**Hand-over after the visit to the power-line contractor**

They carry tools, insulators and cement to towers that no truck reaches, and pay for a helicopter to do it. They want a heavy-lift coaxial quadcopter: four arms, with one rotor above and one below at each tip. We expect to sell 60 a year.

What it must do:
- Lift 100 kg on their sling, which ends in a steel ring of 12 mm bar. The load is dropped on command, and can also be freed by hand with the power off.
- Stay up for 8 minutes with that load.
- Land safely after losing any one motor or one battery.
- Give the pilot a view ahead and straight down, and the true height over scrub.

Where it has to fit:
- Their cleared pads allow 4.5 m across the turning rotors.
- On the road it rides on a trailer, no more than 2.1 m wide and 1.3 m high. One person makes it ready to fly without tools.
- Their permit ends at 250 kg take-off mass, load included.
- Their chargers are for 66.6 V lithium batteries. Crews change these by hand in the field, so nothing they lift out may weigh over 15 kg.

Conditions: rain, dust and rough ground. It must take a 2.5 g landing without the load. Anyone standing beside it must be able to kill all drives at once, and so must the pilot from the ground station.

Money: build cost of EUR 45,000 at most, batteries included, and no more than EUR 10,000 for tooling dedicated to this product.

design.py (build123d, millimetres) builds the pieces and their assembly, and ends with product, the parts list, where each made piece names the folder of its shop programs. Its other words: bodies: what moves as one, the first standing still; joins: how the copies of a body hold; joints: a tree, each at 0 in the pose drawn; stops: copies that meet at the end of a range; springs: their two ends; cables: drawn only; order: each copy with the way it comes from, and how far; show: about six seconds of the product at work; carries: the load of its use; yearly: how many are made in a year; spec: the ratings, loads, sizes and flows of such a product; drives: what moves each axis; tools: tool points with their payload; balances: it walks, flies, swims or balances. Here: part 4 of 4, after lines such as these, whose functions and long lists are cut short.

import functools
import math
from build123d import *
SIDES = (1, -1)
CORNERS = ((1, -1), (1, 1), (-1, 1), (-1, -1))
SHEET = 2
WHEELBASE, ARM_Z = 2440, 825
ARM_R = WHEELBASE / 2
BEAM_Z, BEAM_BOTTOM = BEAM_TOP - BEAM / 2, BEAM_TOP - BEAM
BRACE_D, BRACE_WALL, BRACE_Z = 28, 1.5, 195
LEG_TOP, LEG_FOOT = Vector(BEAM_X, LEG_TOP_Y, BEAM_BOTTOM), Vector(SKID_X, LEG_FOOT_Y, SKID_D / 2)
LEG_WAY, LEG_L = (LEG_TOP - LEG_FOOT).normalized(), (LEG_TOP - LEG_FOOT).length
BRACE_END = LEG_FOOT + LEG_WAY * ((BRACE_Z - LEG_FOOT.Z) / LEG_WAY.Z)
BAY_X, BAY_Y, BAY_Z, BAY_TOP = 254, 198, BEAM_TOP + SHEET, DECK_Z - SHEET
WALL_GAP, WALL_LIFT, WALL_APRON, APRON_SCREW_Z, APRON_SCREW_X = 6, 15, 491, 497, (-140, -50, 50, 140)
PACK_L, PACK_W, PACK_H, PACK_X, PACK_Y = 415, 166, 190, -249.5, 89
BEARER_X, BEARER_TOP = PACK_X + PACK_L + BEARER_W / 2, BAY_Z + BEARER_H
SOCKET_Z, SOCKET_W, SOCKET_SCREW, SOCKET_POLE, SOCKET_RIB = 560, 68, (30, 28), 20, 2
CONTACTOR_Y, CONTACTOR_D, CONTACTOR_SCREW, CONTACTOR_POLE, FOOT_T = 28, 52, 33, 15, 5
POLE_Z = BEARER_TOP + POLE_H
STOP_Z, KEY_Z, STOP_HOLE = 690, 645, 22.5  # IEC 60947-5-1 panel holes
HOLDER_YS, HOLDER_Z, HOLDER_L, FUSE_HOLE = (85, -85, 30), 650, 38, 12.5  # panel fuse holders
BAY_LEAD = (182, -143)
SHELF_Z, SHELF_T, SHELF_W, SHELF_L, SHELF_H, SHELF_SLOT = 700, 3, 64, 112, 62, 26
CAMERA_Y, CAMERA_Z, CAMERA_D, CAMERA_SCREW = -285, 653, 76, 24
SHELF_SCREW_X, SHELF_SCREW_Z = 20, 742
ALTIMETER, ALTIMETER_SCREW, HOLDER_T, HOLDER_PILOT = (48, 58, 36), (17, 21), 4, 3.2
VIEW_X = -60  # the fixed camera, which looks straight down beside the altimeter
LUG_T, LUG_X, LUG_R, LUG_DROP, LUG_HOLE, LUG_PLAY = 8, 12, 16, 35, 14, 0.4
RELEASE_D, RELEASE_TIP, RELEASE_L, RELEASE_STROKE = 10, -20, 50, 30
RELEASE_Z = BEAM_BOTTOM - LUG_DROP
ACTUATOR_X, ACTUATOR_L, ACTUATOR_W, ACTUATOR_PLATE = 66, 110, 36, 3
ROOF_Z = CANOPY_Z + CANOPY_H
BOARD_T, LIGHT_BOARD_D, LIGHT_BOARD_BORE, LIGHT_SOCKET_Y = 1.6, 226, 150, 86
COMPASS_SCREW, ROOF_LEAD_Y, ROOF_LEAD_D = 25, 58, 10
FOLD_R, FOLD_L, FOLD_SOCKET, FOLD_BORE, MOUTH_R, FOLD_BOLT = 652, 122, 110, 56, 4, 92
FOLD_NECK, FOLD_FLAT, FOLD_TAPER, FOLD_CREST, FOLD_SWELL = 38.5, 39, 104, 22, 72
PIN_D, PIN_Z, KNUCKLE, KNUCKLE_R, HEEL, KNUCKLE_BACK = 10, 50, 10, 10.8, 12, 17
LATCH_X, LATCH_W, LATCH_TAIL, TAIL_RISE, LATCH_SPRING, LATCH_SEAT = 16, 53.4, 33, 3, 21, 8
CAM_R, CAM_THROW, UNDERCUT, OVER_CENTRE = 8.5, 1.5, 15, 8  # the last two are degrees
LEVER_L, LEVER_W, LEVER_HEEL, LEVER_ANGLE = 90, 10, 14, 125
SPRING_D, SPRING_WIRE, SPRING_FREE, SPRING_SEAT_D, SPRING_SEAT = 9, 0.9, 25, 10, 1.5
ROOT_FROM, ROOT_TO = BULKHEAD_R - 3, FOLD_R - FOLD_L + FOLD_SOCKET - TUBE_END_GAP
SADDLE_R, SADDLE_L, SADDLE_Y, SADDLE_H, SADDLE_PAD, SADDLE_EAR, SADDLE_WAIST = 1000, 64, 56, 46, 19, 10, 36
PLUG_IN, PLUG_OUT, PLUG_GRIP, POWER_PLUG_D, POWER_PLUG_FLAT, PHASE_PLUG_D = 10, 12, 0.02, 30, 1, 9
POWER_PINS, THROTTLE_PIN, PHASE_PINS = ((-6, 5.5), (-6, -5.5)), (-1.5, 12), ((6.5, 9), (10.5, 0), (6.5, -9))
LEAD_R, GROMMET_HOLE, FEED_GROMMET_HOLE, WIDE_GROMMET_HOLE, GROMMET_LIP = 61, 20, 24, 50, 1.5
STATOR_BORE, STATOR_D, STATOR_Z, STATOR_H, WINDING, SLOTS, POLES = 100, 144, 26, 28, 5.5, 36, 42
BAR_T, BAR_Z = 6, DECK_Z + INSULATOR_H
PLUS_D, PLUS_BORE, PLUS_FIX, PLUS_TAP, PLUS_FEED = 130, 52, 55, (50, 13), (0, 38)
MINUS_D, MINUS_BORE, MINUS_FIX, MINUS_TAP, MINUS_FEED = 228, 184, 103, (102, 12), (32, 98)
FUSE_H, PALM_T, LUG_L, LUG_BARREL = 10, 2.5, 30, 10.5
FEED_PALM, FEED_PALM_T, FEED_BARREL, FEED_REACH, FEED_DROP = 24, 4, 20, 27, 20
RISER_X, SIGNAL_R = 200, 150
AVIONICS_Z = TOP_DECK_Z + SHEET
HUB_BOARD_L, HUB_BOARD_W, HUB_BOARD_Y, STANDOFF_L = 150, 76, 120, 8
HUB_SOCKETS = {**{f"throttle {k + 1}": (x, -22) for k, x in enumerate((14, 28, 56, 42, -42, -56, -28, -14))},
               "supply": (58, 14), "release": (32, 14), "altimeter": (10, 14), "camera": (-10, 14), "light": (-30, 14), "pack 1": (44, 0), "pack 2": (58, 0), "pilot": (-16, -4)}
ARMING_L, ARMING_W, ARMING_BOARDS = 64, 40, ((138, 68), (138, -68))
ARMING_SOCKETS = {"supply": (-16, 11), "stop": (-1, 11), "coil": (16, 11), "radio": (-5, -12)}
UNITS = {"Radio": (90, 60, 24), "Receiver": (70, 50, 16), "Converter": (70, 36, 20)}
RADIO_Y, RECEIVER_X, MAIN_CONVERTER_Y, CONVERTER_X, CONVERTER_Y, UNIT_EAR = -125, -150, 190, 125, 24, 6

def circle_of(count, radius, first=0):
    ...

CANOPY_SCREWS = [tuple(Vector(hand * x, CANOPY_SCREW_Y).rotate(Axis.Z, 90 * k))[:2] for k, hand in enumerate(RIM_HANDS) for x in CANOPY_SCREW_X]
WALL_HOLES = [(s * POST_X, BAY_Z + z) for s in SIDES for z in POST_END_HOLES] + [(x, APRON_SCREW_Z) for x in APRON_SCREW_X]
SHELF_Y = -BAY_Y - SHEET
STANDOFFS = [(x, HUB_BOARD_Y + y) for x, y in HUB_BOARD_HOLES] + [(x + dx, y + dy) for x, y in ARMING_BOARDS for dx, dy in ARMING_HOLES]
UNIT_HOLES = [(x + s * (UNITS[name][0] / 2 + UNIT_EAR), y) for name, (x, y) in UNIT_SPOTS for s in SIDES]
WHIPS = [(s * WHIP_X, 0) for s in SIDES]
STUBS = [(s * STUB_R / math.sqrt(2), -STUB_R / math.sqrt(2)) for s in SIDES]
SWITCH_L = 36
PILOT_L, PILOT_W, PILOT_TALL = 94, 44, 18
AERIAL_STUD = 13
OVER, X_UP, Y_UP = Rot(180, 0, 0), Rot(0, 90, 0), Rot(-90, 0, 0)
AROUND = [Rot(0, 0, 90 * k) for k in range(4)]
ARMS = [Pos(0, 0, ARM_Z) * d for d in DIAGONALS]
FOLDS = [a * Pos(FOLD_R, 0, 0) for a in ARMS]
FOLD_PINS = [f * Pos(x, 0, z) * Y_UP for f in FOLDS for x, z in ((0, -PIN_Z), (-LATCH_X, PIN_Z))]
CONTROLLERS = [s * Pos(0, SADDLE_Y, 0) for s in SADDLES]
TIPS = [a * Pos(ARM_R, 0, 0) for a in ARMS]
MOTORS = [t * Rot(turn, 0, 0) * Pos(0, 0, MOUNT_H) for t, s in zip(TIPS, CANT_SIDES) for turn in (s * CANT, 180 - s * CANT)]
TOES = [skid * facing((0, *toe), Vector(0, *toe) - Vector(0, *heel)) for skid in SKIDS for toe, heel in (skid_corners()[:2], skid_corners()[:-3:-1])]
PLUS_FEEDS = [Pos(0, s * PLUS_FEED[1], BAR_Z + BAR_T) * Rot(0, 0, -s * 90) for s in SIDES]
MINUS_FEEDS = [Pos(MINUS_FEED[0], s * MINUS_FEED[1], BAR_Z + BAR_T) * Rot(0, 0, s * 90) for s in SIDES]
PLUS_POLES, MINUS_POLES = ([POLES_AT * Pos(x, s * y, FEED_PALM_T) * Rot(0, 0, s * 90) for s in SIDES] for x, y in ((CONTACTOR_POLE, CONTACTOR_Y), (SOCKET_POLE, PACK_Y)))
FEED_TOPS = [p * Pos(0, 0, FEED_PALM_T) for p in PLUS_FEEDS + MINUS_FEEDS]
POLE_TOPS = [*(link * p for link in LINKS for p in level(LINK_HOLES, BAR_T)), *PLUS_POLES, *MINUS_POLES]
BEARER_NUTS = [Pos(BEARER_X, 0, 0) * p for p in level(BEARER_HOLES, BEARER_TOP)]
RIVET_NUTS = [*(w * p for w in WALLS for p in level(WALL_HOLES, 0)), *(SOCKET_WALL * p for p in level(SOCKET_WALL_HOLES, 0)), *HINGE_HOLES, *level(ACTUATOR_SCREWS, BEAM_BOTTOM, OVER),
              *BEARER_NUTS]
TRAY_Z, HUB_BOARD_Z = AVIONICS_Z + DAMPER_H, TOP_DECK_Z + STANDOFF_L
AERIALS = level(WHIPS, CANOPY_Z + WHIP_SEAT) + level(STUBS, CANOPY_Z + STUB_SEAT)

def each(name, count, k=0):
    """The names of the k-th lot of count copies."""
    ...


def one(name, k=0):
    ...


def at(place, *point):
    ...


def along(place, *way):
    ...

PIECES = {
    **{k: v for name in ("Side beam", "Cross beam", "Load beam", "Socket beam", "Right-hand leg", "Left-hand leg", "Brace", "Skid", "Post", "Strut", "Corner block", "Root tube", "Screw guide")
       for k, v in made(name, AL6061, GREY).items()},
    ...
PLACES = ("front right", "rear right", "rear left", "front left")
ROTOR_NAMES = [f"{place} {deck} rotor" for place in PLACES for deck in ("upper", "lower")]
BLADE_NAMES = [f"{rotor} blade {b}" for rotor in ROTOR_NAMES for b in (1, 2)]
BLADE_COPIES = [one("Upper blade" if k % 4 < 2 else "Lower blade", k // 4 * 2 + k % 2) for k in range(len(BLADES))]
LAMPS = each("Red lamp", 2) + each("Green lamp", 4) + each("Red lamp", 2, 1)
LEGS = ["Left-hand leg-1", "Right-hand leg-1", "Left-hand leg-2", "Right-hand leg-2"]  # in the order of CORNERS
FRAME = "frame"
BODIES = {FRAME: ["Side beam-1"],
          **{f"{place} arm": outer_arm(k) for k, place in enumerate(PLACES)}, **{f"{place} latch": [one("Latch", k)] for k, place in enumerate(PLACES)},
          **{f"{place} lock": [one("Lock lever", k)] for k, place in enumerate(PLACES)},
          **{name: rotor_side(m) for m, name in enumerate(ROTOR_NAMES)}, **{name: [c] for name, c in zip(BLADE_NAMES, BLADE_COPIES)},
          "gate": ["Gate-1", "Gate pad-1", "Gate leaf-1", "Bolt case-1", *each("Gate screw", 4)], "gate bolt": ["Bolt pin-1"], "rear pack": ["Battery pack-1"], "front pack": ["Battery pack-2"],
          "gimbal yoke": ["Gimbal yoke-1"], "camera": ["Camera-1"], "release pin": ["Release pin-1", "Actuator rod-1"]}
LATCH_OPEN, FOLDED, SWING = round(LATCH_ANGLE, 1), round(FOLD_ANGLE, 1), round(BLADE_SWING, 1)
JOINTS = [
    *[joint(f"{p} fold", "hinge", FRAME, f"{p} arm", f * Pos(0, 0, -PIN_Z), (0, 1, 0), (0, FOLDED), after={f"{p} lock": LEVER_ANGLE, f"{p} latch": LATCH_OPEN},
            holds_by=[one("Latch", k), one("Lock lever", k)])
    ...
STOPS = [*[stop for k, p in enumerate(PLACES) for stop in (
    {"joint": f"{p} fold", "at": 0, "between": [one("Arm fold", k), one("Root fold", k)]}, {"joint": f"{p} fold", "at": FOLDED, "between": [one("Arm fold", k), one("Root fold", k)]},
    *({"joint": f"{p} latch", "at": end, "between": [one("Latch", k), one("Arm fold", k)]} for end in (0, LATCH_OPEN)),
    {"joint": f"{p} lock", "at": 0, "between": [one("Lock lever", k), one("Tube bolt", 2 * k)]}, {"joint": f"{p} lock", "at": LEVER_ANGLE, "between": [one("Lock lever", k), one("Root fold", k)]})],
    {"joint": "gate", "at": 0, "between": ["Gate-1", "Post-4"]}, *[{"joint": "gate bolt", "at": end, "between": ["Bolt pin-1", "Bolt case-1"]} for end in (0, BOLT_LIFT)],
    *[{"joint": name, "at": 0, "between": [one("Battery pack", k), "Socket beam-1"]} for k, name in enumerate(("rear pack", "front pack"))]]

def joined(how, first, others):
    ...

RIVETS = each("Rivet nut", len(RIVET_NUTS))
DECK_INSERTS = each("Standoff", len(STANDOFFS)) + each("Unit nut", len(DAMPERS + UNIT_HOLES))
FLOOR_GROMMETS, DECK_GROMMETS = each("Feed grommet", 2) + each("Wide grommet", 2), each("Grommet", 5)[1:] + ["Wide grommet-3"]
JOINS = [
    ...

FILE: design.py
    *[j for m in range(len(MOTORS)) for j in ([one("Stator carrier", m), one("Stator", m), "glue"], [one("Bell", m), one("Magnet ring", m), "glue"],
                                              [one("Stator carrier", m), one("Bearing outer ring", 2 * m + 1), "press"], [one("Stator carrier", m), one("Bearing circlip", m), "snap"],
                                              *joined("press", one("Motor shaft", m), each("Bearing inner ring", 2, m)),
                                              *joined("press", one("Controller", m), [one("Power plug", m), *each("Phase plug", 3, m)]))],
]

UP, DOWN, RIGHT, LEFT, BACK, FRONT = [0, 0, 1], [0, 0, -1], [1, 0, 0], [-1, 0, 0], [0, 1, 0], [0, -1, 0]


def put(names, way=None, travel=40):
    return {"put": [names] if isinstance(names, str) else list(names), **({"from": way, "travel": travel} if way else {})}


def led(names, *moves):
    """Put on in several straight moves, given from the place outward."""
    return {"put": list(names), "path": [list(move) for move in moves]}


def aside(name, steps):
    return {"group": name, "steps": steps}


def fitted(name, steps, way, travel):
    """Built aside, then put on as one."""
    return [aside(name, steps), put(f"@{name}", way, travel)]


def clinched(sheet, nuts, way, travel):
    return fitted(f"{sheet} with nuts", [put(sheet), put(nuts, DOWN, 10)], way, travel)


def weld_order():
    order = [put("Side beam-1"), put(["Cross beam-1", "Cross beam-2", "Load beam-1"], LEFT), put("Side beam-2", LEFT), put(each("Load lug", 2), DOWN),
             put(["Beam cap-1", "Beam cap-4"], FRONT), put(["Beam cap-2", "Beam cap-3"], BACK), put(LEGS[:2], DOWN), put(each("Brace", 2), LEFT), put(LEGS[2:], LEFT, 80),
             *[put(one("Skid", k), [-s * LEG_WAY.X, 0, -LEG_WAY.Z], 60) for k, s in enumerate(SIDES)],
             *clinched("Bay floor-1", each("Rail nut", 6), UP, 40), put("Socket beam-1", UP), put(each("Post", 4), UP), put(each("Strut", 4), UP), *clinched("Deck floor-1", each("Insulator nut", 8), UP, 60)]
    for k, arm in enumerate(ARMS):
        order += [*clinched(one("Bulkhead", k), each("Deck nut", 2, k), UP, 120), put(one("Corner block", k), UP, 120), put(one("Root tube", k), along(arm, 1, 0, 0), 330)]
    return order + [put(one("Rim", k), along(turn, 0, 1, 0), 60) for k, turn in enumerate(AROUND)] + [put(each("Screw guide", len(CANOPY_SCREWS)), UP, 120)]


def bay_order():
    return [*[put(one("Skid plug", k), along(toe, 0, 0, 1)) for k, toe in enumerate(TOES)],
            *[put([nut for nut, p in zip(RIVETS, RIVET_NUTS) if along(p, 0, 0, 1) == way], way, 15) for way in (FRONT, BACK, RIGHT, LEFT, DOWN, UP)],
            led(["Lug bush-1"], (-LUG_T - 1, 0, 0), (0, 0, -30)), put("Lug bush-2", LEFT, 12),
            put(["Grommet-1", *FLOOR_GROMMETS], UP, 12), put(each("Pack rail", 2), UP, 20), put(each("Rail screw", 6), UP, 20),
            aside("release", [put(["Actuator-1", "Actuator rod-1"]), put("Release pin-1", LEFT, 20)]), led(["@release"], (45, 0, 0), (0, 0, -80)), put(each("Actuator screw", 4), DOWN, 20),
            *[step for k, unit in enumerate(("Altimeter", "Down camera"))
              for step in fitted(f"{unit.lower()} unit", [put(one("Altimeter holder", k)), put(one(unit), DOWN), put(each("Altimeter screw", 2, k), UP, 30)], DOWN, 40)],
            put(each("Altimeter clamp", 2), UP), put(each("Clamp screw", 4), UP),
            *[led([one("Bay wall", k)], (0, -s * 2, 0), (0, 0, WALL_LIFT), (600, 0, 0)) for k, s in enumerate(SIDES)], put(each("Wall screw", len(WALL_HOLES)), FRONT, 15), put(each("Wall screw", len(WALL_HOLES), 1), BACK, 15),
            *fitted("camera unit", [put("Camera bracket-1"), put(each("Gimbal nut", 2), DOWN, 10), put(["Gimbal base-1", "Gimbal yoke-1", "Camera-1"], FRONT, 80), put(each("Gimbal screw", 2), UP, 12)], FRONT, 150),
            put(each("Bracket screw", 2), FRONT, 15), led(each("Bracket nut", 2), (0, 40, 0), (-400, 0, 0)), put("Camera grommet-1", FRONT, 12),
            put(each("Pack socket", 2) + each("Contactor", 2), RIGHT, 120), put(each("Socket screw", len(BEARER_NUTS)), UP, 80),
            put(each("Contactor link", 2) + each("Plus feed lug", 2, 1) + each("Minus feed lug", 2, 1), UP), put(each("Feed washer", 12)[len(FEED_TOPS):], UP), put(each("Pole screw", len(POLE_TOPS)), UP),
            put("Pole cover-1", LEFT, 80), put(each("Cover screw", 2), UP),
            *fitted("socket panel", [put("Socket wall-1"), put(["Stop button-1", "Key switch-1", *each("Fuse holder", 3)], RIGHT, 45),
                                     put(each("Stop button nut", 2) + each("Fuse holder nut", 3), LEFT, 45)], RIGHT, 150), put(each("Socket wall screw", 6), RIGHT, 15)]


def gate_order():
    return [put(each("Battery pack", 2), LEFT, PACK_L + 60),
            aside("gate", [put("Gate-1"), put("Gate pad-1", RIGHT), put(["Post leaf-1", "Gate leaf-1"], LEFT), put(["Bolt case-1", "Bolt pin-1"], LEFT), put(each("Gate screw", 4), RIGHT, 12)]),
            led(["@gate"], (0, 0, 8), (-80, 0, 0)),
            put(each("Hinge screw", 2), LEFT, 15)]


def deck_order():
    return [put(each("Insulator", 4), UP, 110), put(each("Insulator screw", 8), UP, 110),
            *clinched("Plus busbar-1", each("Feed nut", 2), UP, 110), *clinched("Minus busbar-1", each("Feed nut", 2, 1), UP, 110), put(each("Busbar screw", 8), UP, 110),
            put(each("Fuse", 8), UP, 110), put(each("Fuse lug", 8) + each("Cable lug", 8) + each("Plus feed lug", 2) + each("Minus feed lug", 2), UP, 110),
            put(each("Fuse bush", 8), UP, 100), put(each("Cone washer", 16) + each("Feed washer", 4), UP, 100),
            put(each("Fuse screw", 8) + each("Lug screw", 8) + each("Feed screw", 4), UP, 110),
            *fitted("avionics", [put("Top deck-1"), put(DECK_INSERTS, DOWN, 12), put(DECK_GROMMETS, UP, 12),
                                 put(["Radio-1", "Receiver-1", "Main converter-1", *each("Avionics converter", 2), "Hub board-1", *each("Arming board", 2), *each("Damper", 4)], UP),
                                 put(each("Unit screw", len(UNIT_HOLES)) + each("Board screw", len(STANDOFFS)), UP)], UP, 60),
            put(each("Deck screw", 8), UP),
            *fitted("pilot tray", [put("Tray-1"), put("Flight controller-1", UP), put(each("Flight controller screw", 2), DOWN, 12)], UP, 40), put(each("Tray screw", 4), UP), put("Gasket-1", UP, 80),
            *[step for k in range(8) for step in fitted(f"canopy block {k + 1}", [put(one("Canopy block", k)), put(one("Block insert", k), DOWN, 12)], UP, 40)],
            put(each("Canopy washer", 8), DOWN, 12), put(each("Canopy screw", 8), DOWN, 130),
            *fitted("hood", [put("Canopy-1"), put("Roof grommet-1", UP, 12), put(each("Whip aerial", 2) + each("Stub aerial", 2), UP, 70), put(each("Aerial nut", 4), DOWN, 60),
                             put(["Compass-1", "Light board-1"], UP), put(each("Compass screw", 2), DOWN),
                             *fitted("cap", [put("Cap-1"), put(each("Cap insert", 4), DOWN, 12), put("Light ring-1", DOWN), put("Ring gasket-1", DOWN)], UP, 40), put(each("Cap screw", 4), DOWN)], UP, 100)]


def motor_order(m):
    out, back, name = along(MOTORS[m], 0, 0, 1), along(MOTORS[m], 0, 0, -1), ROTOR_NAMES[m]
    bearing = lambda b: [one("Bearing outer ring", 2 * m + b), one("Bearing inner ring", 2 * m + b)]
    washers = each("Blade washer", 4, m)
    rotor = [put(one("Bell", m)), put(one("Magnet ring", m), back, 20), put(one("Motor shaft", m), back, 70), put(each("Bell screw", 2, m), out, 30)]
    return [*fitted(f"{name} motor", [put(one("Stator carrier", m)), put(one("Stator", m), out), put(bearing(1), out, 20), put(one("Bearing circlip", m), out, 10), *fitted(f"{name} bell", rotor, out, 80),
                                      put(one("Bearing spacer", m), back, 50), put(bearing(0), back, 20), put(one("Shaft washer", m), back, 10), put(one("Shaft screw", m), back, 25)], out, 30),
            put(each("Motor screw", 4, m), out, 95),
            *fitted(f"{name} hub", [put(one("Hub yoke", m)), put(washers[::2], out, 25), put(BLADE_COPIES[2 * m:2 * m + 2], out), put(washers[1::2], out, 10), put(one("Hub plate", m), out, 10),
                                    put(each("Blade bolt", 2, m), out, 50), put(each("Yoke washer", 2, m), back, 15), put(each("Blade nut", 2, m), back, 15)], out, 30), put(each("Hub screw", 4, m), out, 65)]


def arm_order(k):
    out, back, left, right = (along(ARMS[k], *way) for way in ((1, 0, 0), (-1, 0, 0), (0, 1, 0), (0, -1, 0)))
    pinned = lambda pin, n: [put(pin, left, 100), put(one("Fold washer", n), right, 20), put(one("Fold nut", n), right, 20)]
    bolted = lambda b: [put(one("Tube washer", 4 * k + 2 * b), UP, 25), put(one("Tube bolt", 2 * k + b), UP, 115), put(one("Tube washer", 4 * k + 2 * b + 1), DOWN, 30),
                        put(one("Tube nut", 2 * k + b), DOWN, 30)]
    outer = [put(one("Arm fold", k)), put(one("Fold bush", 2 * k), left, 30), put(one("Fold bush", 2 * k + 1), right, 30), put(one("Arm tube", k), out, 120), *bolted(1),
             put(one("Motor mount", k), out, 100), put(one("Mount washer", 2 * k), left, 10), put(one("Mount bolt", k), left, 110), put(one("Mount washer", 2 * k + 1), right, 20),
             put(one("Mount nut", k), right, 20), put(one("Tube grommet", 2 * k), UP, 12), put(one("Tube grommet", 2 * k + 1), DOWN, 12)]
    outer += [put(one("Saddle", 2 * k), left, 50), put(one("Saddle", 2 * k + 1), right, 50), put(each("Saddle screw", 2, 2 * k), left), put(each("Saddle screw", 2, 2 * k + 1), right)]
    for m, way, other in ((2 * k, left, right), (2 * k + 1, right, left)):
        plugged = [put([one("Controller", m), LAMPS[m]]), put([one("Power plug", m), *each("Phase plug", 3, m)], other, 15)]
        outer += [*motor_order(m), *fitted(f"{ROTOR_NAMES[m]} controller", plugged, way, 50), put(each("Controller screw", 2, m), way, 55)]
    return [put(one("Root fold", k), out, 120), *bolted(0), put(one("Fold seal", k), out, 20), put(one("Lock lever", k), UP), *pinned(one("Fold pin", 2 * k + 1), 2 * k + 1),
            *fitted(f"{PLACES[k]} outer arm", outer, out, 60), *pinned(one("Fold pin", 2 * k), 2 * k),
            put(one("Latch spring", k), UP), put(one("Latch", k), along(ARMS[k] * Rot(0, -UNDERCUT, 0), 0, 0, 1)), *pinned(one("Latch pin", k), len(FOLD_PINS) + k)]


def cable(d, finish, *corners):
    """A lead along straight runs from corner to corner, bent round each at three diameters; a corner is (body, point), a place on a curve (body, point, way)."""
    points = [Vector(*corner[1]) for corner in corners]
    ways = [(b - a).normalized() for a, b in zip(points, points[1:])]
    through = [(corners[0][0], points[0], ways[0])]
    for (body, _, *way), point, a, b in zip(corners[1:], points[1:], ways, ways[1:]):
        reach = 3.1 * d * math.tan(math.radians(a.get_angle(b)) / 2)
        through += [(body, point, Vector(*way[0]))] if way else [(body, point - a * reach, a), (body, point + b * reach, b)] if reach > 0.5 else [(body, point, a)]
    through.append((corners[-1][0], points[-1], ways[-1]))
    return {"d": d, "finish": finish, "through": [[body, [round(v, 1) for v in p], [round(v, 3) for v in w]] for body, p, w in through]}


def on(body, place, *points):
    return [(body, at(place, *p)) for p in points]


def lead(d, finish, *points):
    return cable(d, finish, *[(FRAME, p) for p in points])


def over_boards(rise):
    return HUB_BOARD_Z + BOARD_T + rise


def into_socket(board, socket, rise):
    """Down into a socket, from so far above its board."""
    return [(board[0] + socket[0], board[1] + socket[1], over_boards(z)) for z in (rise, 0)]


def into_hub(name, rise):
    return into_socket((0, HUB_BOARD_Y), HUB_SOCKETS[name], rise)


def into_arming(k, name, rise):
    return into_socket(ARMING_BOARDS[k], ARMING_SOCKETS[name], rise)


FEED_D, SLEEVE_D, POWER_D, PHASE_D, SIGNAL_D = 17, 21, 9.5, 7, 4
RED, DARK, PALE = "red rubber", "black rubber", "grey rubber"


THROTTLE_RISES = (34, 29, 22, 29, 29, 22, 29, 34)
VIDEO_X, VIDEO_RISE = 4.5, 60  # the video lead runs beside the camera's supply, and up the middle of the rising bundle
SLACK_FROM, SLACK_TO, SLACK_ANGLE, SLACK_STEPS = ROOT_FROM + 15, FOLD_R - FOLD_BOLT - 10, 360, 20
SLACK_SWELL, SLACK_EASE = 5, 0.22  # how far the turns bow out toward the wall; the share of a turn's length over which each of its ends runs out straight
SLEEVE_Y, SLEEVE_END, POWER_LANE, THROTTLE_LANE = 15, FOLD_R + FOLD_BOLT + 10, 4.8, 21


def slack(arm, y, z):
    """The sleeved bundles lie in the root tube in one loose turn to the right and one to the left, so that they pull straight without locking round each other."""
    def wound(t):
        return 1 - wound(1 - t) if t > 0.5 else (t * t / (2 * SLACK_EASE) if t < SLACK_EASE else t - SLACK_EASE / 2) / (1 - SLACK_EASE)

    def spot(t):
        across = Vector(0, y + math.copysign(SLACK_SWELL, y) * (1 - math.cos(math.pi * t)**6), z).rotate(Axis.X, SLACK_ANGLE * wound(1 - abs(2 * t - 1)))
        return across + Vector(SLACK_FROM + (SLACK_TO - SLACK_FROM) * t, 0, 0)
    shares = [k / SLACK_STEPS for k in range(SLACK_STEPS + 1)]
    return [(FRAME, at(arm, *spot(t)), along(arm, *(spot(t + 0.001) - spot(t - 0.001)).normalized())) for t in shares]


def arm_cables(m):
    """From the root tube's mouth to beyond the fold's bolts, each controller's leads run in a stiff braided sleeve; it is tied only at its ends, and coils them back as the arm unfolds."""
    k, s = m // 2, SIDES[m % 2]
    arm, body = ARMS[k], f"{PLACES[k]} arm"
    over_fold = lambda y, z: [*on(FRAME, arm, (FOLD_R - 60, s * y, z)), *on(body, arm, (FOLD_R + 60, s * y, z), (SLEEVE_END, s * y, z))]
    to_plug = lambda x, z: on(body, CONTROLLERS[m], (x, 12 - SADDLE_Y, z), (x, -PLUG_OUT, z))
    cables = [cable(SLEEVE_D, DARK, *on(FRAME, arm, (ROOT_FROM, s * SLEEVE_Y, 0)), *slack(arm, s * SLEEVE_Y, 0), *over_fold(SLEEVE_Y, 0))]
    lug_z = BAR_Z + BAR_T + LUG_BARREL / 2 - ARM_Z
    for finish, (x, y), z, side, pin in zip((RED, DARK), (PLUS_TAP, MINUS_TAP), (lug_z + FUSE_H, lug_z), SIDES, POWER_PINS):
        lane = side * POWER_LANE
        cables.append(cable(POWER_D, finish, *on(FRAME, arm, (x + LUG_L, s * y, z), (x + LUG_L + 8, s * y, z), (ROOT_FROM - 8, s * SLEEVE_Y, lane)), *slack(arm, s * SLEEVE_Y, lane),
                            *over_fold(SLEEVE_Y, lane), *on(body, CONTROLLERS[m], (-160, SLEEVE_Y + side * 6 - SADDLE_Y, 0), (-70, 12 - SADDLE_Y, pin[1])), *to_plug(*pin)))
    rise = THROTTLE_RISES[m]
    cables.append(cable(SIGNAL_D, PALE, *[(FRAME, p) for p in into_hub(f"throttle {m + 1}", rise)[::-1]],
                        *on(FRAME, arm, (SIGNAL_R, s * 3, over_boards(rise) - ARM_Z), (SIGNAL_R, s * 3, 16), (ROOT_FROM - 18, s * THROTTLE_LANE, 16), (ROOT_FROM, s * THROTTLE_LANE, 0)),
                        *slack(arm, s * THROTTLE_LANE, 0), *over_fold(THROTTLE_LANE, 0), *on(body, CONTROLLERS[m], (-180, THROTTLE_LANE - SADDLE_Y, 14)), *to_plug(*THROTTLE_PIN)))
    for pin, (y, z), (dx, dy), lane in zip(PHASE_PINS, ((5, 12), (2, 4), (11, -1)), ((-4.2, 0), (2.1, -3.7), (2.1, 3.7)), (11, 5, 5)):
        x = ARM_R - LEAD_R + dx
        cables.append(cable(PHASE_D, DARK, *to_plug(*pin)[::-1], *on(body, arm, (SADDLE_R + 45, s * 12, s * pin[1]), (SADDLE_R + 80, s * y, s * z), (x - 35, s * dy, s * lane), (x, s * dy, s * lane), (x, s * dy, s * 50)),
                            *on(body, MOTORS[m], (dx - LEAD_R, dy, -8), (dx - LEAD_R, dy, STATOR_Z - WINDING))))
    return cables


def feed_cables(k):
    run = BAY_Z + PACK_H + 20
    ends = lambda pole, bar: (at(pole * OVER, FEED_REACH, 0, -FEED_DROP), at(bar, FEED_REACH, 0, -FEED_DROP))
    return [lead(FEED_D, finish, a, (*a[:2], run), (*b[:2], run), b) for finish, (a, b) in ((RED, ends(PLUS_POLES[k], PLUS_FEEDS[k])), (DARK, ends(MINUS_POLES[k], MINUS_FEEDS[k])))]


def risen(n, z, top):
    """The n-th place in the bundle that rises from the bay through both decks."""
    x, y = circle_of(15, 16)[n]
    return (RISER_X + x, y, z), (RISER_X + x, y, top)


def from_socket(s, x, top):
    """Out of the side of a pack's socket, and up past the end of the pole cover."""
    side = PACK_Y + SOCKET_W / 2
    return (x, s * side, SOCKET_Z), (x, s * (side + 14), SOCKET_Z), (x, s * (side + 14), top)


def from_holder(y):
    return (BAY_X - HOLDER_L, y, HOLDER_Z), (RISER_X - 3, y, HOLDER_Z)


def pack_cables(k):
    """What keeps one pack's contactor shut; it shares no lead, plug or fuse with the other pack's."""
    s, y, back = SIDES[k], HOLDER_YS[k], BAY_X + SHEET - SWITCH_L
    place = lambda n: n if s > 0 else 15 - n
    inlet, lid, end = AVIONICS_Z + 16, AVIONICS_Z + UNITS["Converter"][2], CONVERTER_X + UNITS["Converter"][0] / 2
    inward = lambda x: (*from_socket(s, x, HOLDER_Z - 15), (x, s * 60, HOLDER_Z - 15))
    return [
        lead(SIGNAL_D, RED, *from_socket(s, 238, HOLDER_Z), (238, y + s * 5, HOLDER_Z)),
        lead(SIGNAL_D, RED, *from_holder(y), *risen(place(4), 700, inlet), (end, s * 16, inlet)),
        lead(SIGNAL_D, DARK, *inward(192), *risen(place(5), 690, inlet), (end, s * 10, inlet)),
        lead(SIGNAL_D, PALE, *inward(187), *risen(place(6), 680, over_boards(49 + 5 * k)), *into_hub(f"pack {k + 1}", 49 + 5 * k)),
        lead(SIGNAL_D, RED, (CONVERTER_X + 30, s * 30, lid), (CONVERTER_X + 30, s * 30, over_boards(32)), *into_arming(k, "supply", 32)),
        lead(SIGNAL_D, DARK, (back, s * 4, STOP_Z), *risen(place(7), STOP_Z, over_boards(33)), *into_arming(k, "stop", 33)),
        lead(SIGNAL_D, DARK, (back + 8, s * 4, KEY_Z + 8), (back + 8, s * 4, STOP_Z - 8)),
        lead(SIGNAL_D, DARK, (BEARER_X + 24.5, s * 19, SOCKET_Z), (246, s * 19, SOCKET_Z), (246, s * 19, 722), *risen(place(1), 735, over_boards(43)), *into_arming(k, "coil", 43)),
        lead(SIGNAL_D, RED, *into_arming(k, "radio", 46)[::-1], (38, RADIO_Y + s * 18, over_boards(46)), (38, RADIO_Y + s * 18, AVIONICS_Z + UNITS["Radio"][2])),
        lead(SIGNAL_D, RED, (CONVERTER_X - 30, s * 14, lid), (CONVERTER_X - 30, s * 14, over_boards(41)), (40, s * 14, over_boards(41)), (40, s * 14, TRAY_Z + SHEET + PILOT_TALL))]


def service_loop(x, y, z, half, first):
    """Once round a square, sinking as it goes: slack to lift the canopy 300 mm and unplug it."""
    return [(x + half * CORNERS[(first + k) % 4][0], y + half * CORNERS[(first + k) % 4][1], z - 3 * k) for k in range(5)]


def signal_cables():
    to_hub = lambda n, z, name, rise: (*risen(n, z, over_boards(rise)), *into_hub(name, rise))
    deck, pilot, roof, top = AVIONICS_Z + 10, TRAY_Z + SHEET + 10, ROOF_Z - 20, TRAY_Z + SHEET + PILOT_TALL
    tap_y, lid = HOLDER_YS[2], AVIONICS_Z + UNITS["Converter"][2]
    to_converter = lambda n, z, dy: (*risen(n, z, over_boards(62)), (90, MAIN_CONVERTER_Y + dy, over_boards(45)), (60, MAIN_CONVERTER_Y + dy, deck + 4), (UNITS["Converter"][0] / 2, MAIN_CONVERTER_Y + dy, deck + 4))
    under = lambda dx: ((BAY_LEAD[0] + dx, BAY_LEAD[1], BEAM_BOTTOM - 25), (BAY_LEAD[0] + dx, BAY_LEAD[1], 665), (BAY_LEAD[0] + dx, -50, 665))
    leg = lambda z: tuple(Vector(p := LEG_FOOT + LEG_WAY * ((z - LEG_FOOT.Z) / LEG_WAY.Z)) + Vector(-20, -2 * p.Y + 10, -10))
    below = lambda k, share: ((WHIPS + STUBS)[k][0] * share, (WHIPS + STUBS)[k][1] * share, at(AERIALS[k], 0, 0, -AERIAL_STUD - 12)[2])
    from_aerial = lambda k: (at(AERIALS[k], 0, 0, -AERIAL_STUD), below(k, 1), below(k, 0.88))
    across = lambda p: (-p[0], p[1], p[2])
    view_x, view_y, view_top = BAY_LEAD[0] - 1, BAY_LEAD[1] + 5, over_boards(50)
    return [
        lead(SIGNAL_D, RED, (BEARER_X + CONTACTOR_POLE + FEED_PALM / 2, tap_y, POLE_Z + 2), (246, tap_y, POLE_Z + 2), (246, tap_y, HOLDER_Z - 6)),
        lead(SIGNAL_D, RED, *from_holder(tap_y), *to_converter(2, 710, 10)),
        lead(SIGNAL_D, DARK, *from_socket(1, 203, HOLDER_Z - 15), (203, 45, HOLDER_Z - 15), *to_converter(3, 690, -10)),
        lead(SIGNAL_D, RED, (0, MAIN_CONVERTER_Y - 16, lid), (0, MAIN_CONVERTER_Y - 16, over_boards(35)), *into_hub("supply", 35)),
        lead(SIGNAL_D, DARK, (0, CAMERA_Y + 19, SHELF_Z + 20), (0, CAMERA_Y + 36, SHELF_Z + 20), (0, SHELF_Y - 20, SHELF_SCREW_Z), (0, -BAY_Y + 25, SHELF_SCREW_Z), (170, -110, 760), *to_hub(12, 760, "camera", 69)),
        lead(SIGNAL_D, DARK, *[(VIDEO_X, y, z) for y, z in ((CAMERA_Y + 19, SHELF_Z + 20), (CAMERA_Y + 36, SHELF_Z + 20), (SHELF_Y - 20, SHELF_SCREW_Z), (-BAY_Y + 20, SHELF_SCREW_Z))],
             (RISER_X + 25, -80, SHELF_SCREW_Z), (RISER_X, 0, SHELF_SCREW_Z), (RISER_X, 0, over_boards(VIDEO_RISE)), *[(20, RADIO_Y + 24, z) for z in (over_boards(VIDEO_RISE), AVIONICS_Z + UNITS["Radio"][2])]),
        lead(SIGNAL_D, DARK, (ACTUATOR_X + 70, -ACTUATOR_W / 2, BEAM_BOTTOM - 25), (ACTUATOR_X + 70, BAY_LEAD[1], BEAM_BOTTOM - 25), *under(-3), *to_hub(13, 740, "release", 74)),
        lead(SIGNAL_D, DARK, (ALTIMETER[0] / 2, 18 - BRACE_END.Y, BRACE_Z - 30), (60, 18 - BRACE_END.Y, BRACE_Z - 30), (100, 17 - BRACE_END.Y, BRACE_Z - 6), (BRACE_END.X - 35, 17 - BRACE_END.Y, BRACE_Z - 6),
             leg(BRACE_Z + 50), leg(BEAM_BOTTOM - 15), *under(2), *to_hub(0, 745, "altimeter", 59)),
        lead(SIGNAL_D, DARK, (VIEW_X - ALTIMETER[0] / 2, 18 - BRACE_END.Y, BRACE_Z - 30), (VIEW_X - 60, 18 - BRACE_END.Y, BRACE_Z - 30), (VIEW_X - 100, 17 - BRACE_END.Y, BRACE_Z - 6),
             (35 - BRACE_END.X, 17 - BRACE_END.Y, BRACE_Z - 6), across(leg(BRACE_Z + 50)), across(leg(BEAM_BOTTOM - 15)), (120, view_y, BEAM_BOTTOM - 8), (view_x, view_y, BEAM_BOTTOM - 8),
             (view_x, view_y, 650), (view_x, -90, 650), (RISER_X + 6, -45, 650), (RISER_X - 7, -8.5, 665), (RISER_X - 7, -8.5, view_top), (RISER_X - 20, -40, view_top),
             (20, RADIO_Y - 18, view_top), (20, RADIO_Y - 18, AVIONICS_Z + UNITS["Radio"][2])),
        lead(6, PALE, *into_hub("pilot", 46)[::-1], (-33, 10, over_boards(46)), (-33, 10, top)),
        lead(SIGNAL_D, PALE, (0, RADIO_Y + 30, deck), (0, RADIO_Y + 48, deck), (0, -PILOT_W / 2 - 24, pilot), (0, -PILOT_W / 2, pilot)),
        lead(SIGNAL_D, PALE, (RECEIVER_X + 35, 14, deck), (RECEIVER_X + 55, 14, deck), (-PILOT_L / 2 - 22, 14, pilot), (-PILOT_L / 2, 14, pilot)),
        lead(SIGNAL_D, PALE, (0, 0, ROOF_Z), (0, 0, roof), *service_loop(0, 0, roof - 5, 45, 0), (28, 0, roof - 30), (28, 0, top)),
        lead(3, DARK, (0, LIGHT_SOCKET_Y, ROOF_Z + BOARD_T), (0, LIGHT_SOCKET_Y, ROOF_Z + 20), (0, ROOF_LEAD_Y, ROOF_Z + 20), (0, ROOF_LEAD_Y, roof), *service_loop(0, 105, roof - 5, 45, 0), *into_hub("light", 90)),
        *[lead(3, DARK, *from_aerial(k), *service_loop(s * 135, -85, AVIONICS_Z + 100, 45, 2 - s), (s * 90, RADIO_Y - 18, deck), (s * 45, RADIO_Y - 18, deck)) for k, s in enumerate(SIDES)],
        *[lead(3, DARK, *from_aerial(2 + k), *service_loop(s * 60, -175, AVIONICS_Z + 70, 45, 1 - s), (RECEIVER_X - s * 12, -150, AVIONICS_Z + 25 + 5 * k),
               (RECEIVER_X - s * 12, -60, deck), (RECEIVER_X - s * 12, -25, deck)) for k, s in enumerate(SIDES)],
    ]


def all_of(names, value):
    return {name: value for name in names}


LOCKS, LATCHES, FOLD_JOINTS = ([f"{p} {part}" for p in PLACES] for part in ("lock", "latch", "fold"))
PAYLOAD_KG, PEAK_THRUST, TOP_RPM, STOWED = 100, 590, 2500, 60

product = {
    "name": "Heavy-lift coaxial quadcopter",
    "yearly": 60,
    "pieces": PIECES,
    "bodies": BODIES,
    "joins": JOINS,
    "joints": JOINTS,
    "stops": STOPS,
    "springs": [{"copy": one("Latch spring", k), "from": [f"{p} arm", at(f, LATCH_X + LATCH_SPRING, 0, FOLD_FLAT - SPRING_SEAT)], "to": [f"{p} latch", at(f, LATCH_X + LATCH_SPRING, 0, PIN_Z + LATCH_SEAT)]}
                for k, (p, f) in enumerate(zip(PLACES, FOLDS))],
    # At 2500 rpm and 33 to 37 N m the upper rotor lifts 590 N and the lower, in its wake, 430 N: 1.95 times the 213 kg of aircraft, cables and load.
    # Hover with that load takes 18 N m at 1790 rpm. The release pin needs 490 N under load
    "drives": [*[{"joint": name, "by": [one("Stator", m), one("Magnet ring", m)], "rated": 22, "peak": 40, "speed": TOP_RPM * 6} for m, name in enumerate(ROTOR_NAMES)],
               {"joint": "camera pan", "by": ["Gimbal base-1", "Gimbal yoke-1"], "rated": 0.2, "peak": 0.4, "speed": 90},
               {"joint": "camera tilt", "by": ["Gimbal yoke-1", "Camera-1"], "rated": 0.2, "peak": 0.4, "speed": 90},
               {"joint": "load release", "by": ["Actuator-1", "Actuator rod-1"], "rated": 1000, "peak": 1500, "speed": 10}],
    "tools": [{"on": "Release pin-1", "at": [0, 0, RELEASE_Z], "payload_kg": PAYLOAD_KG}],
    "balances": True,
    "carries": [{"on": ["Release pin-1"], "newtons": round(PAYLOAD_KG * 9.81)}],
    # Rails
    #   66.6 V, up to 530 A in hover and 1400 A for seconds at full power: each pack through its socket, link and contactor (600 A) and a 95 mm2 pair to the busbars.
    #   Either path carries hover alone, and braking current flows back through it into the cells.
    #   12 V 1 A and 5 V 1 A, twice: each pack's auxiliary plus (through a 5 A fuse) and minus feed its own avionics converter.
    #   Its 12 V goes to that pack's arming board, its 5 V to one of the flight controller's two inputs.
    #   12 V, 4.9 A at most: main converter (8 A) to the hub board. Its plus comes from the busbars' side of the contactors (through a 5 A fuse), its minus from the rear socket.
    # Motors: each has its controller (200 A), fed by a fuse, a 25 mm2 pair inside the arm and a plug; three plugged 16 mm2 phases; no brake, no encoder. The lamp is part of the controller.
    # Throttle: flight controller, hub board, one lead to each controller's plug.
    # Contactors: each coil hangs on its own arming board, behind its own fuse and its own pole of stop button and key switch. Nothing else is fed from that fuse.
    # Stop button and key switch open both contactors, which cuts all eleven drives; the radio's cut-off outputs do the same from afar, past the flight controller.
    # Radio: fed from both arming boards, each through a fuse, a diode and a limiter that holds a short to 4 A, within what the converter gives; either feeds it alone.
    # 12 V and CAN from the hub board, each behind its own fuse: release actuator, gimbal camera, altimeter. 12 V only: light board. CAN only: both packs.
    # 5 V and data from the flight controller: RTK receiver (two stub aerials), compass. Data: radio (two whips).
    # Video: shielded Ethernet leads from the gimbal's base and from the down camera straight to the radio, where they unplug. The radio feeds the down camera through its lead.
    # On the deck, sockets with different pins differ in series or in their number of ways, so that no lead fits where it would do harm.
    # Outside the arms, leads are tied to the frame every 100 mm and lie dry in their grommets; they unplug at the boards, so that the top deck lifts off. Ties and small plugs are left out
    "cables": [*(c for m in range(len(MOTORS)) for c in arm_cables(m)), *(c for k in range(len(SIDES)) for c in feed_cables(k) + pack_cables(k)), *signal_cables()],
    "order": [*weld_order(), *bay_order(), *(step for k in range(len(ARMS)) for step in arm_order(k)), *deck_order(), *gate_order()],
    "show": [{"move": {**all_of(LOCKS, LEVER_ANGLE), **all_of(BLADE_NAMES[::2], STOWED), **all_of(BLADE_NAMES[1::2], -STOWED)}, "seconds": 0.5}, {"move": all_of(LATCHES, LATCH_OPEN), "seconds": 0.2},
             {"move": all_of(FOLD_JOINTS, FOLDED), "seconds": 0.8}, {"move": all_of(FOLD_JOINTS, 0), "seconds": 0.8},
             {"move": all_of(LATCHES, 0), "seconds": 0.2}, {"move": all_of(LOCKS + BLADE_NAMES, 0), "seconds": 0.5}, {"light": True, "seconds": 0.2},
             {"move": {**all_of(ROTOR_NAMES, 720), "camera pan": 45, "camera tilt": 30, "load release": 0.4 * RELEASE_STROKE}, "seconds": 1.5, "steady": True},
             {"move": {**all_of(ROTOR_NAMES, 1800), "camera pan": 0, "camera tilt": 90, "load release": RELEASE_STROKE}, "seconds": 1.6, "steady": True}],
    "spec": {"grams": 96000, "volts": 66.6, "loads": [{"on": one("Motor mount", k), "newtons": 2 * PEAK_THRUST, "way": UP, "at": at(tip, 0, 0, 0)} for k, tip in enumerate(TIPS)]},
}
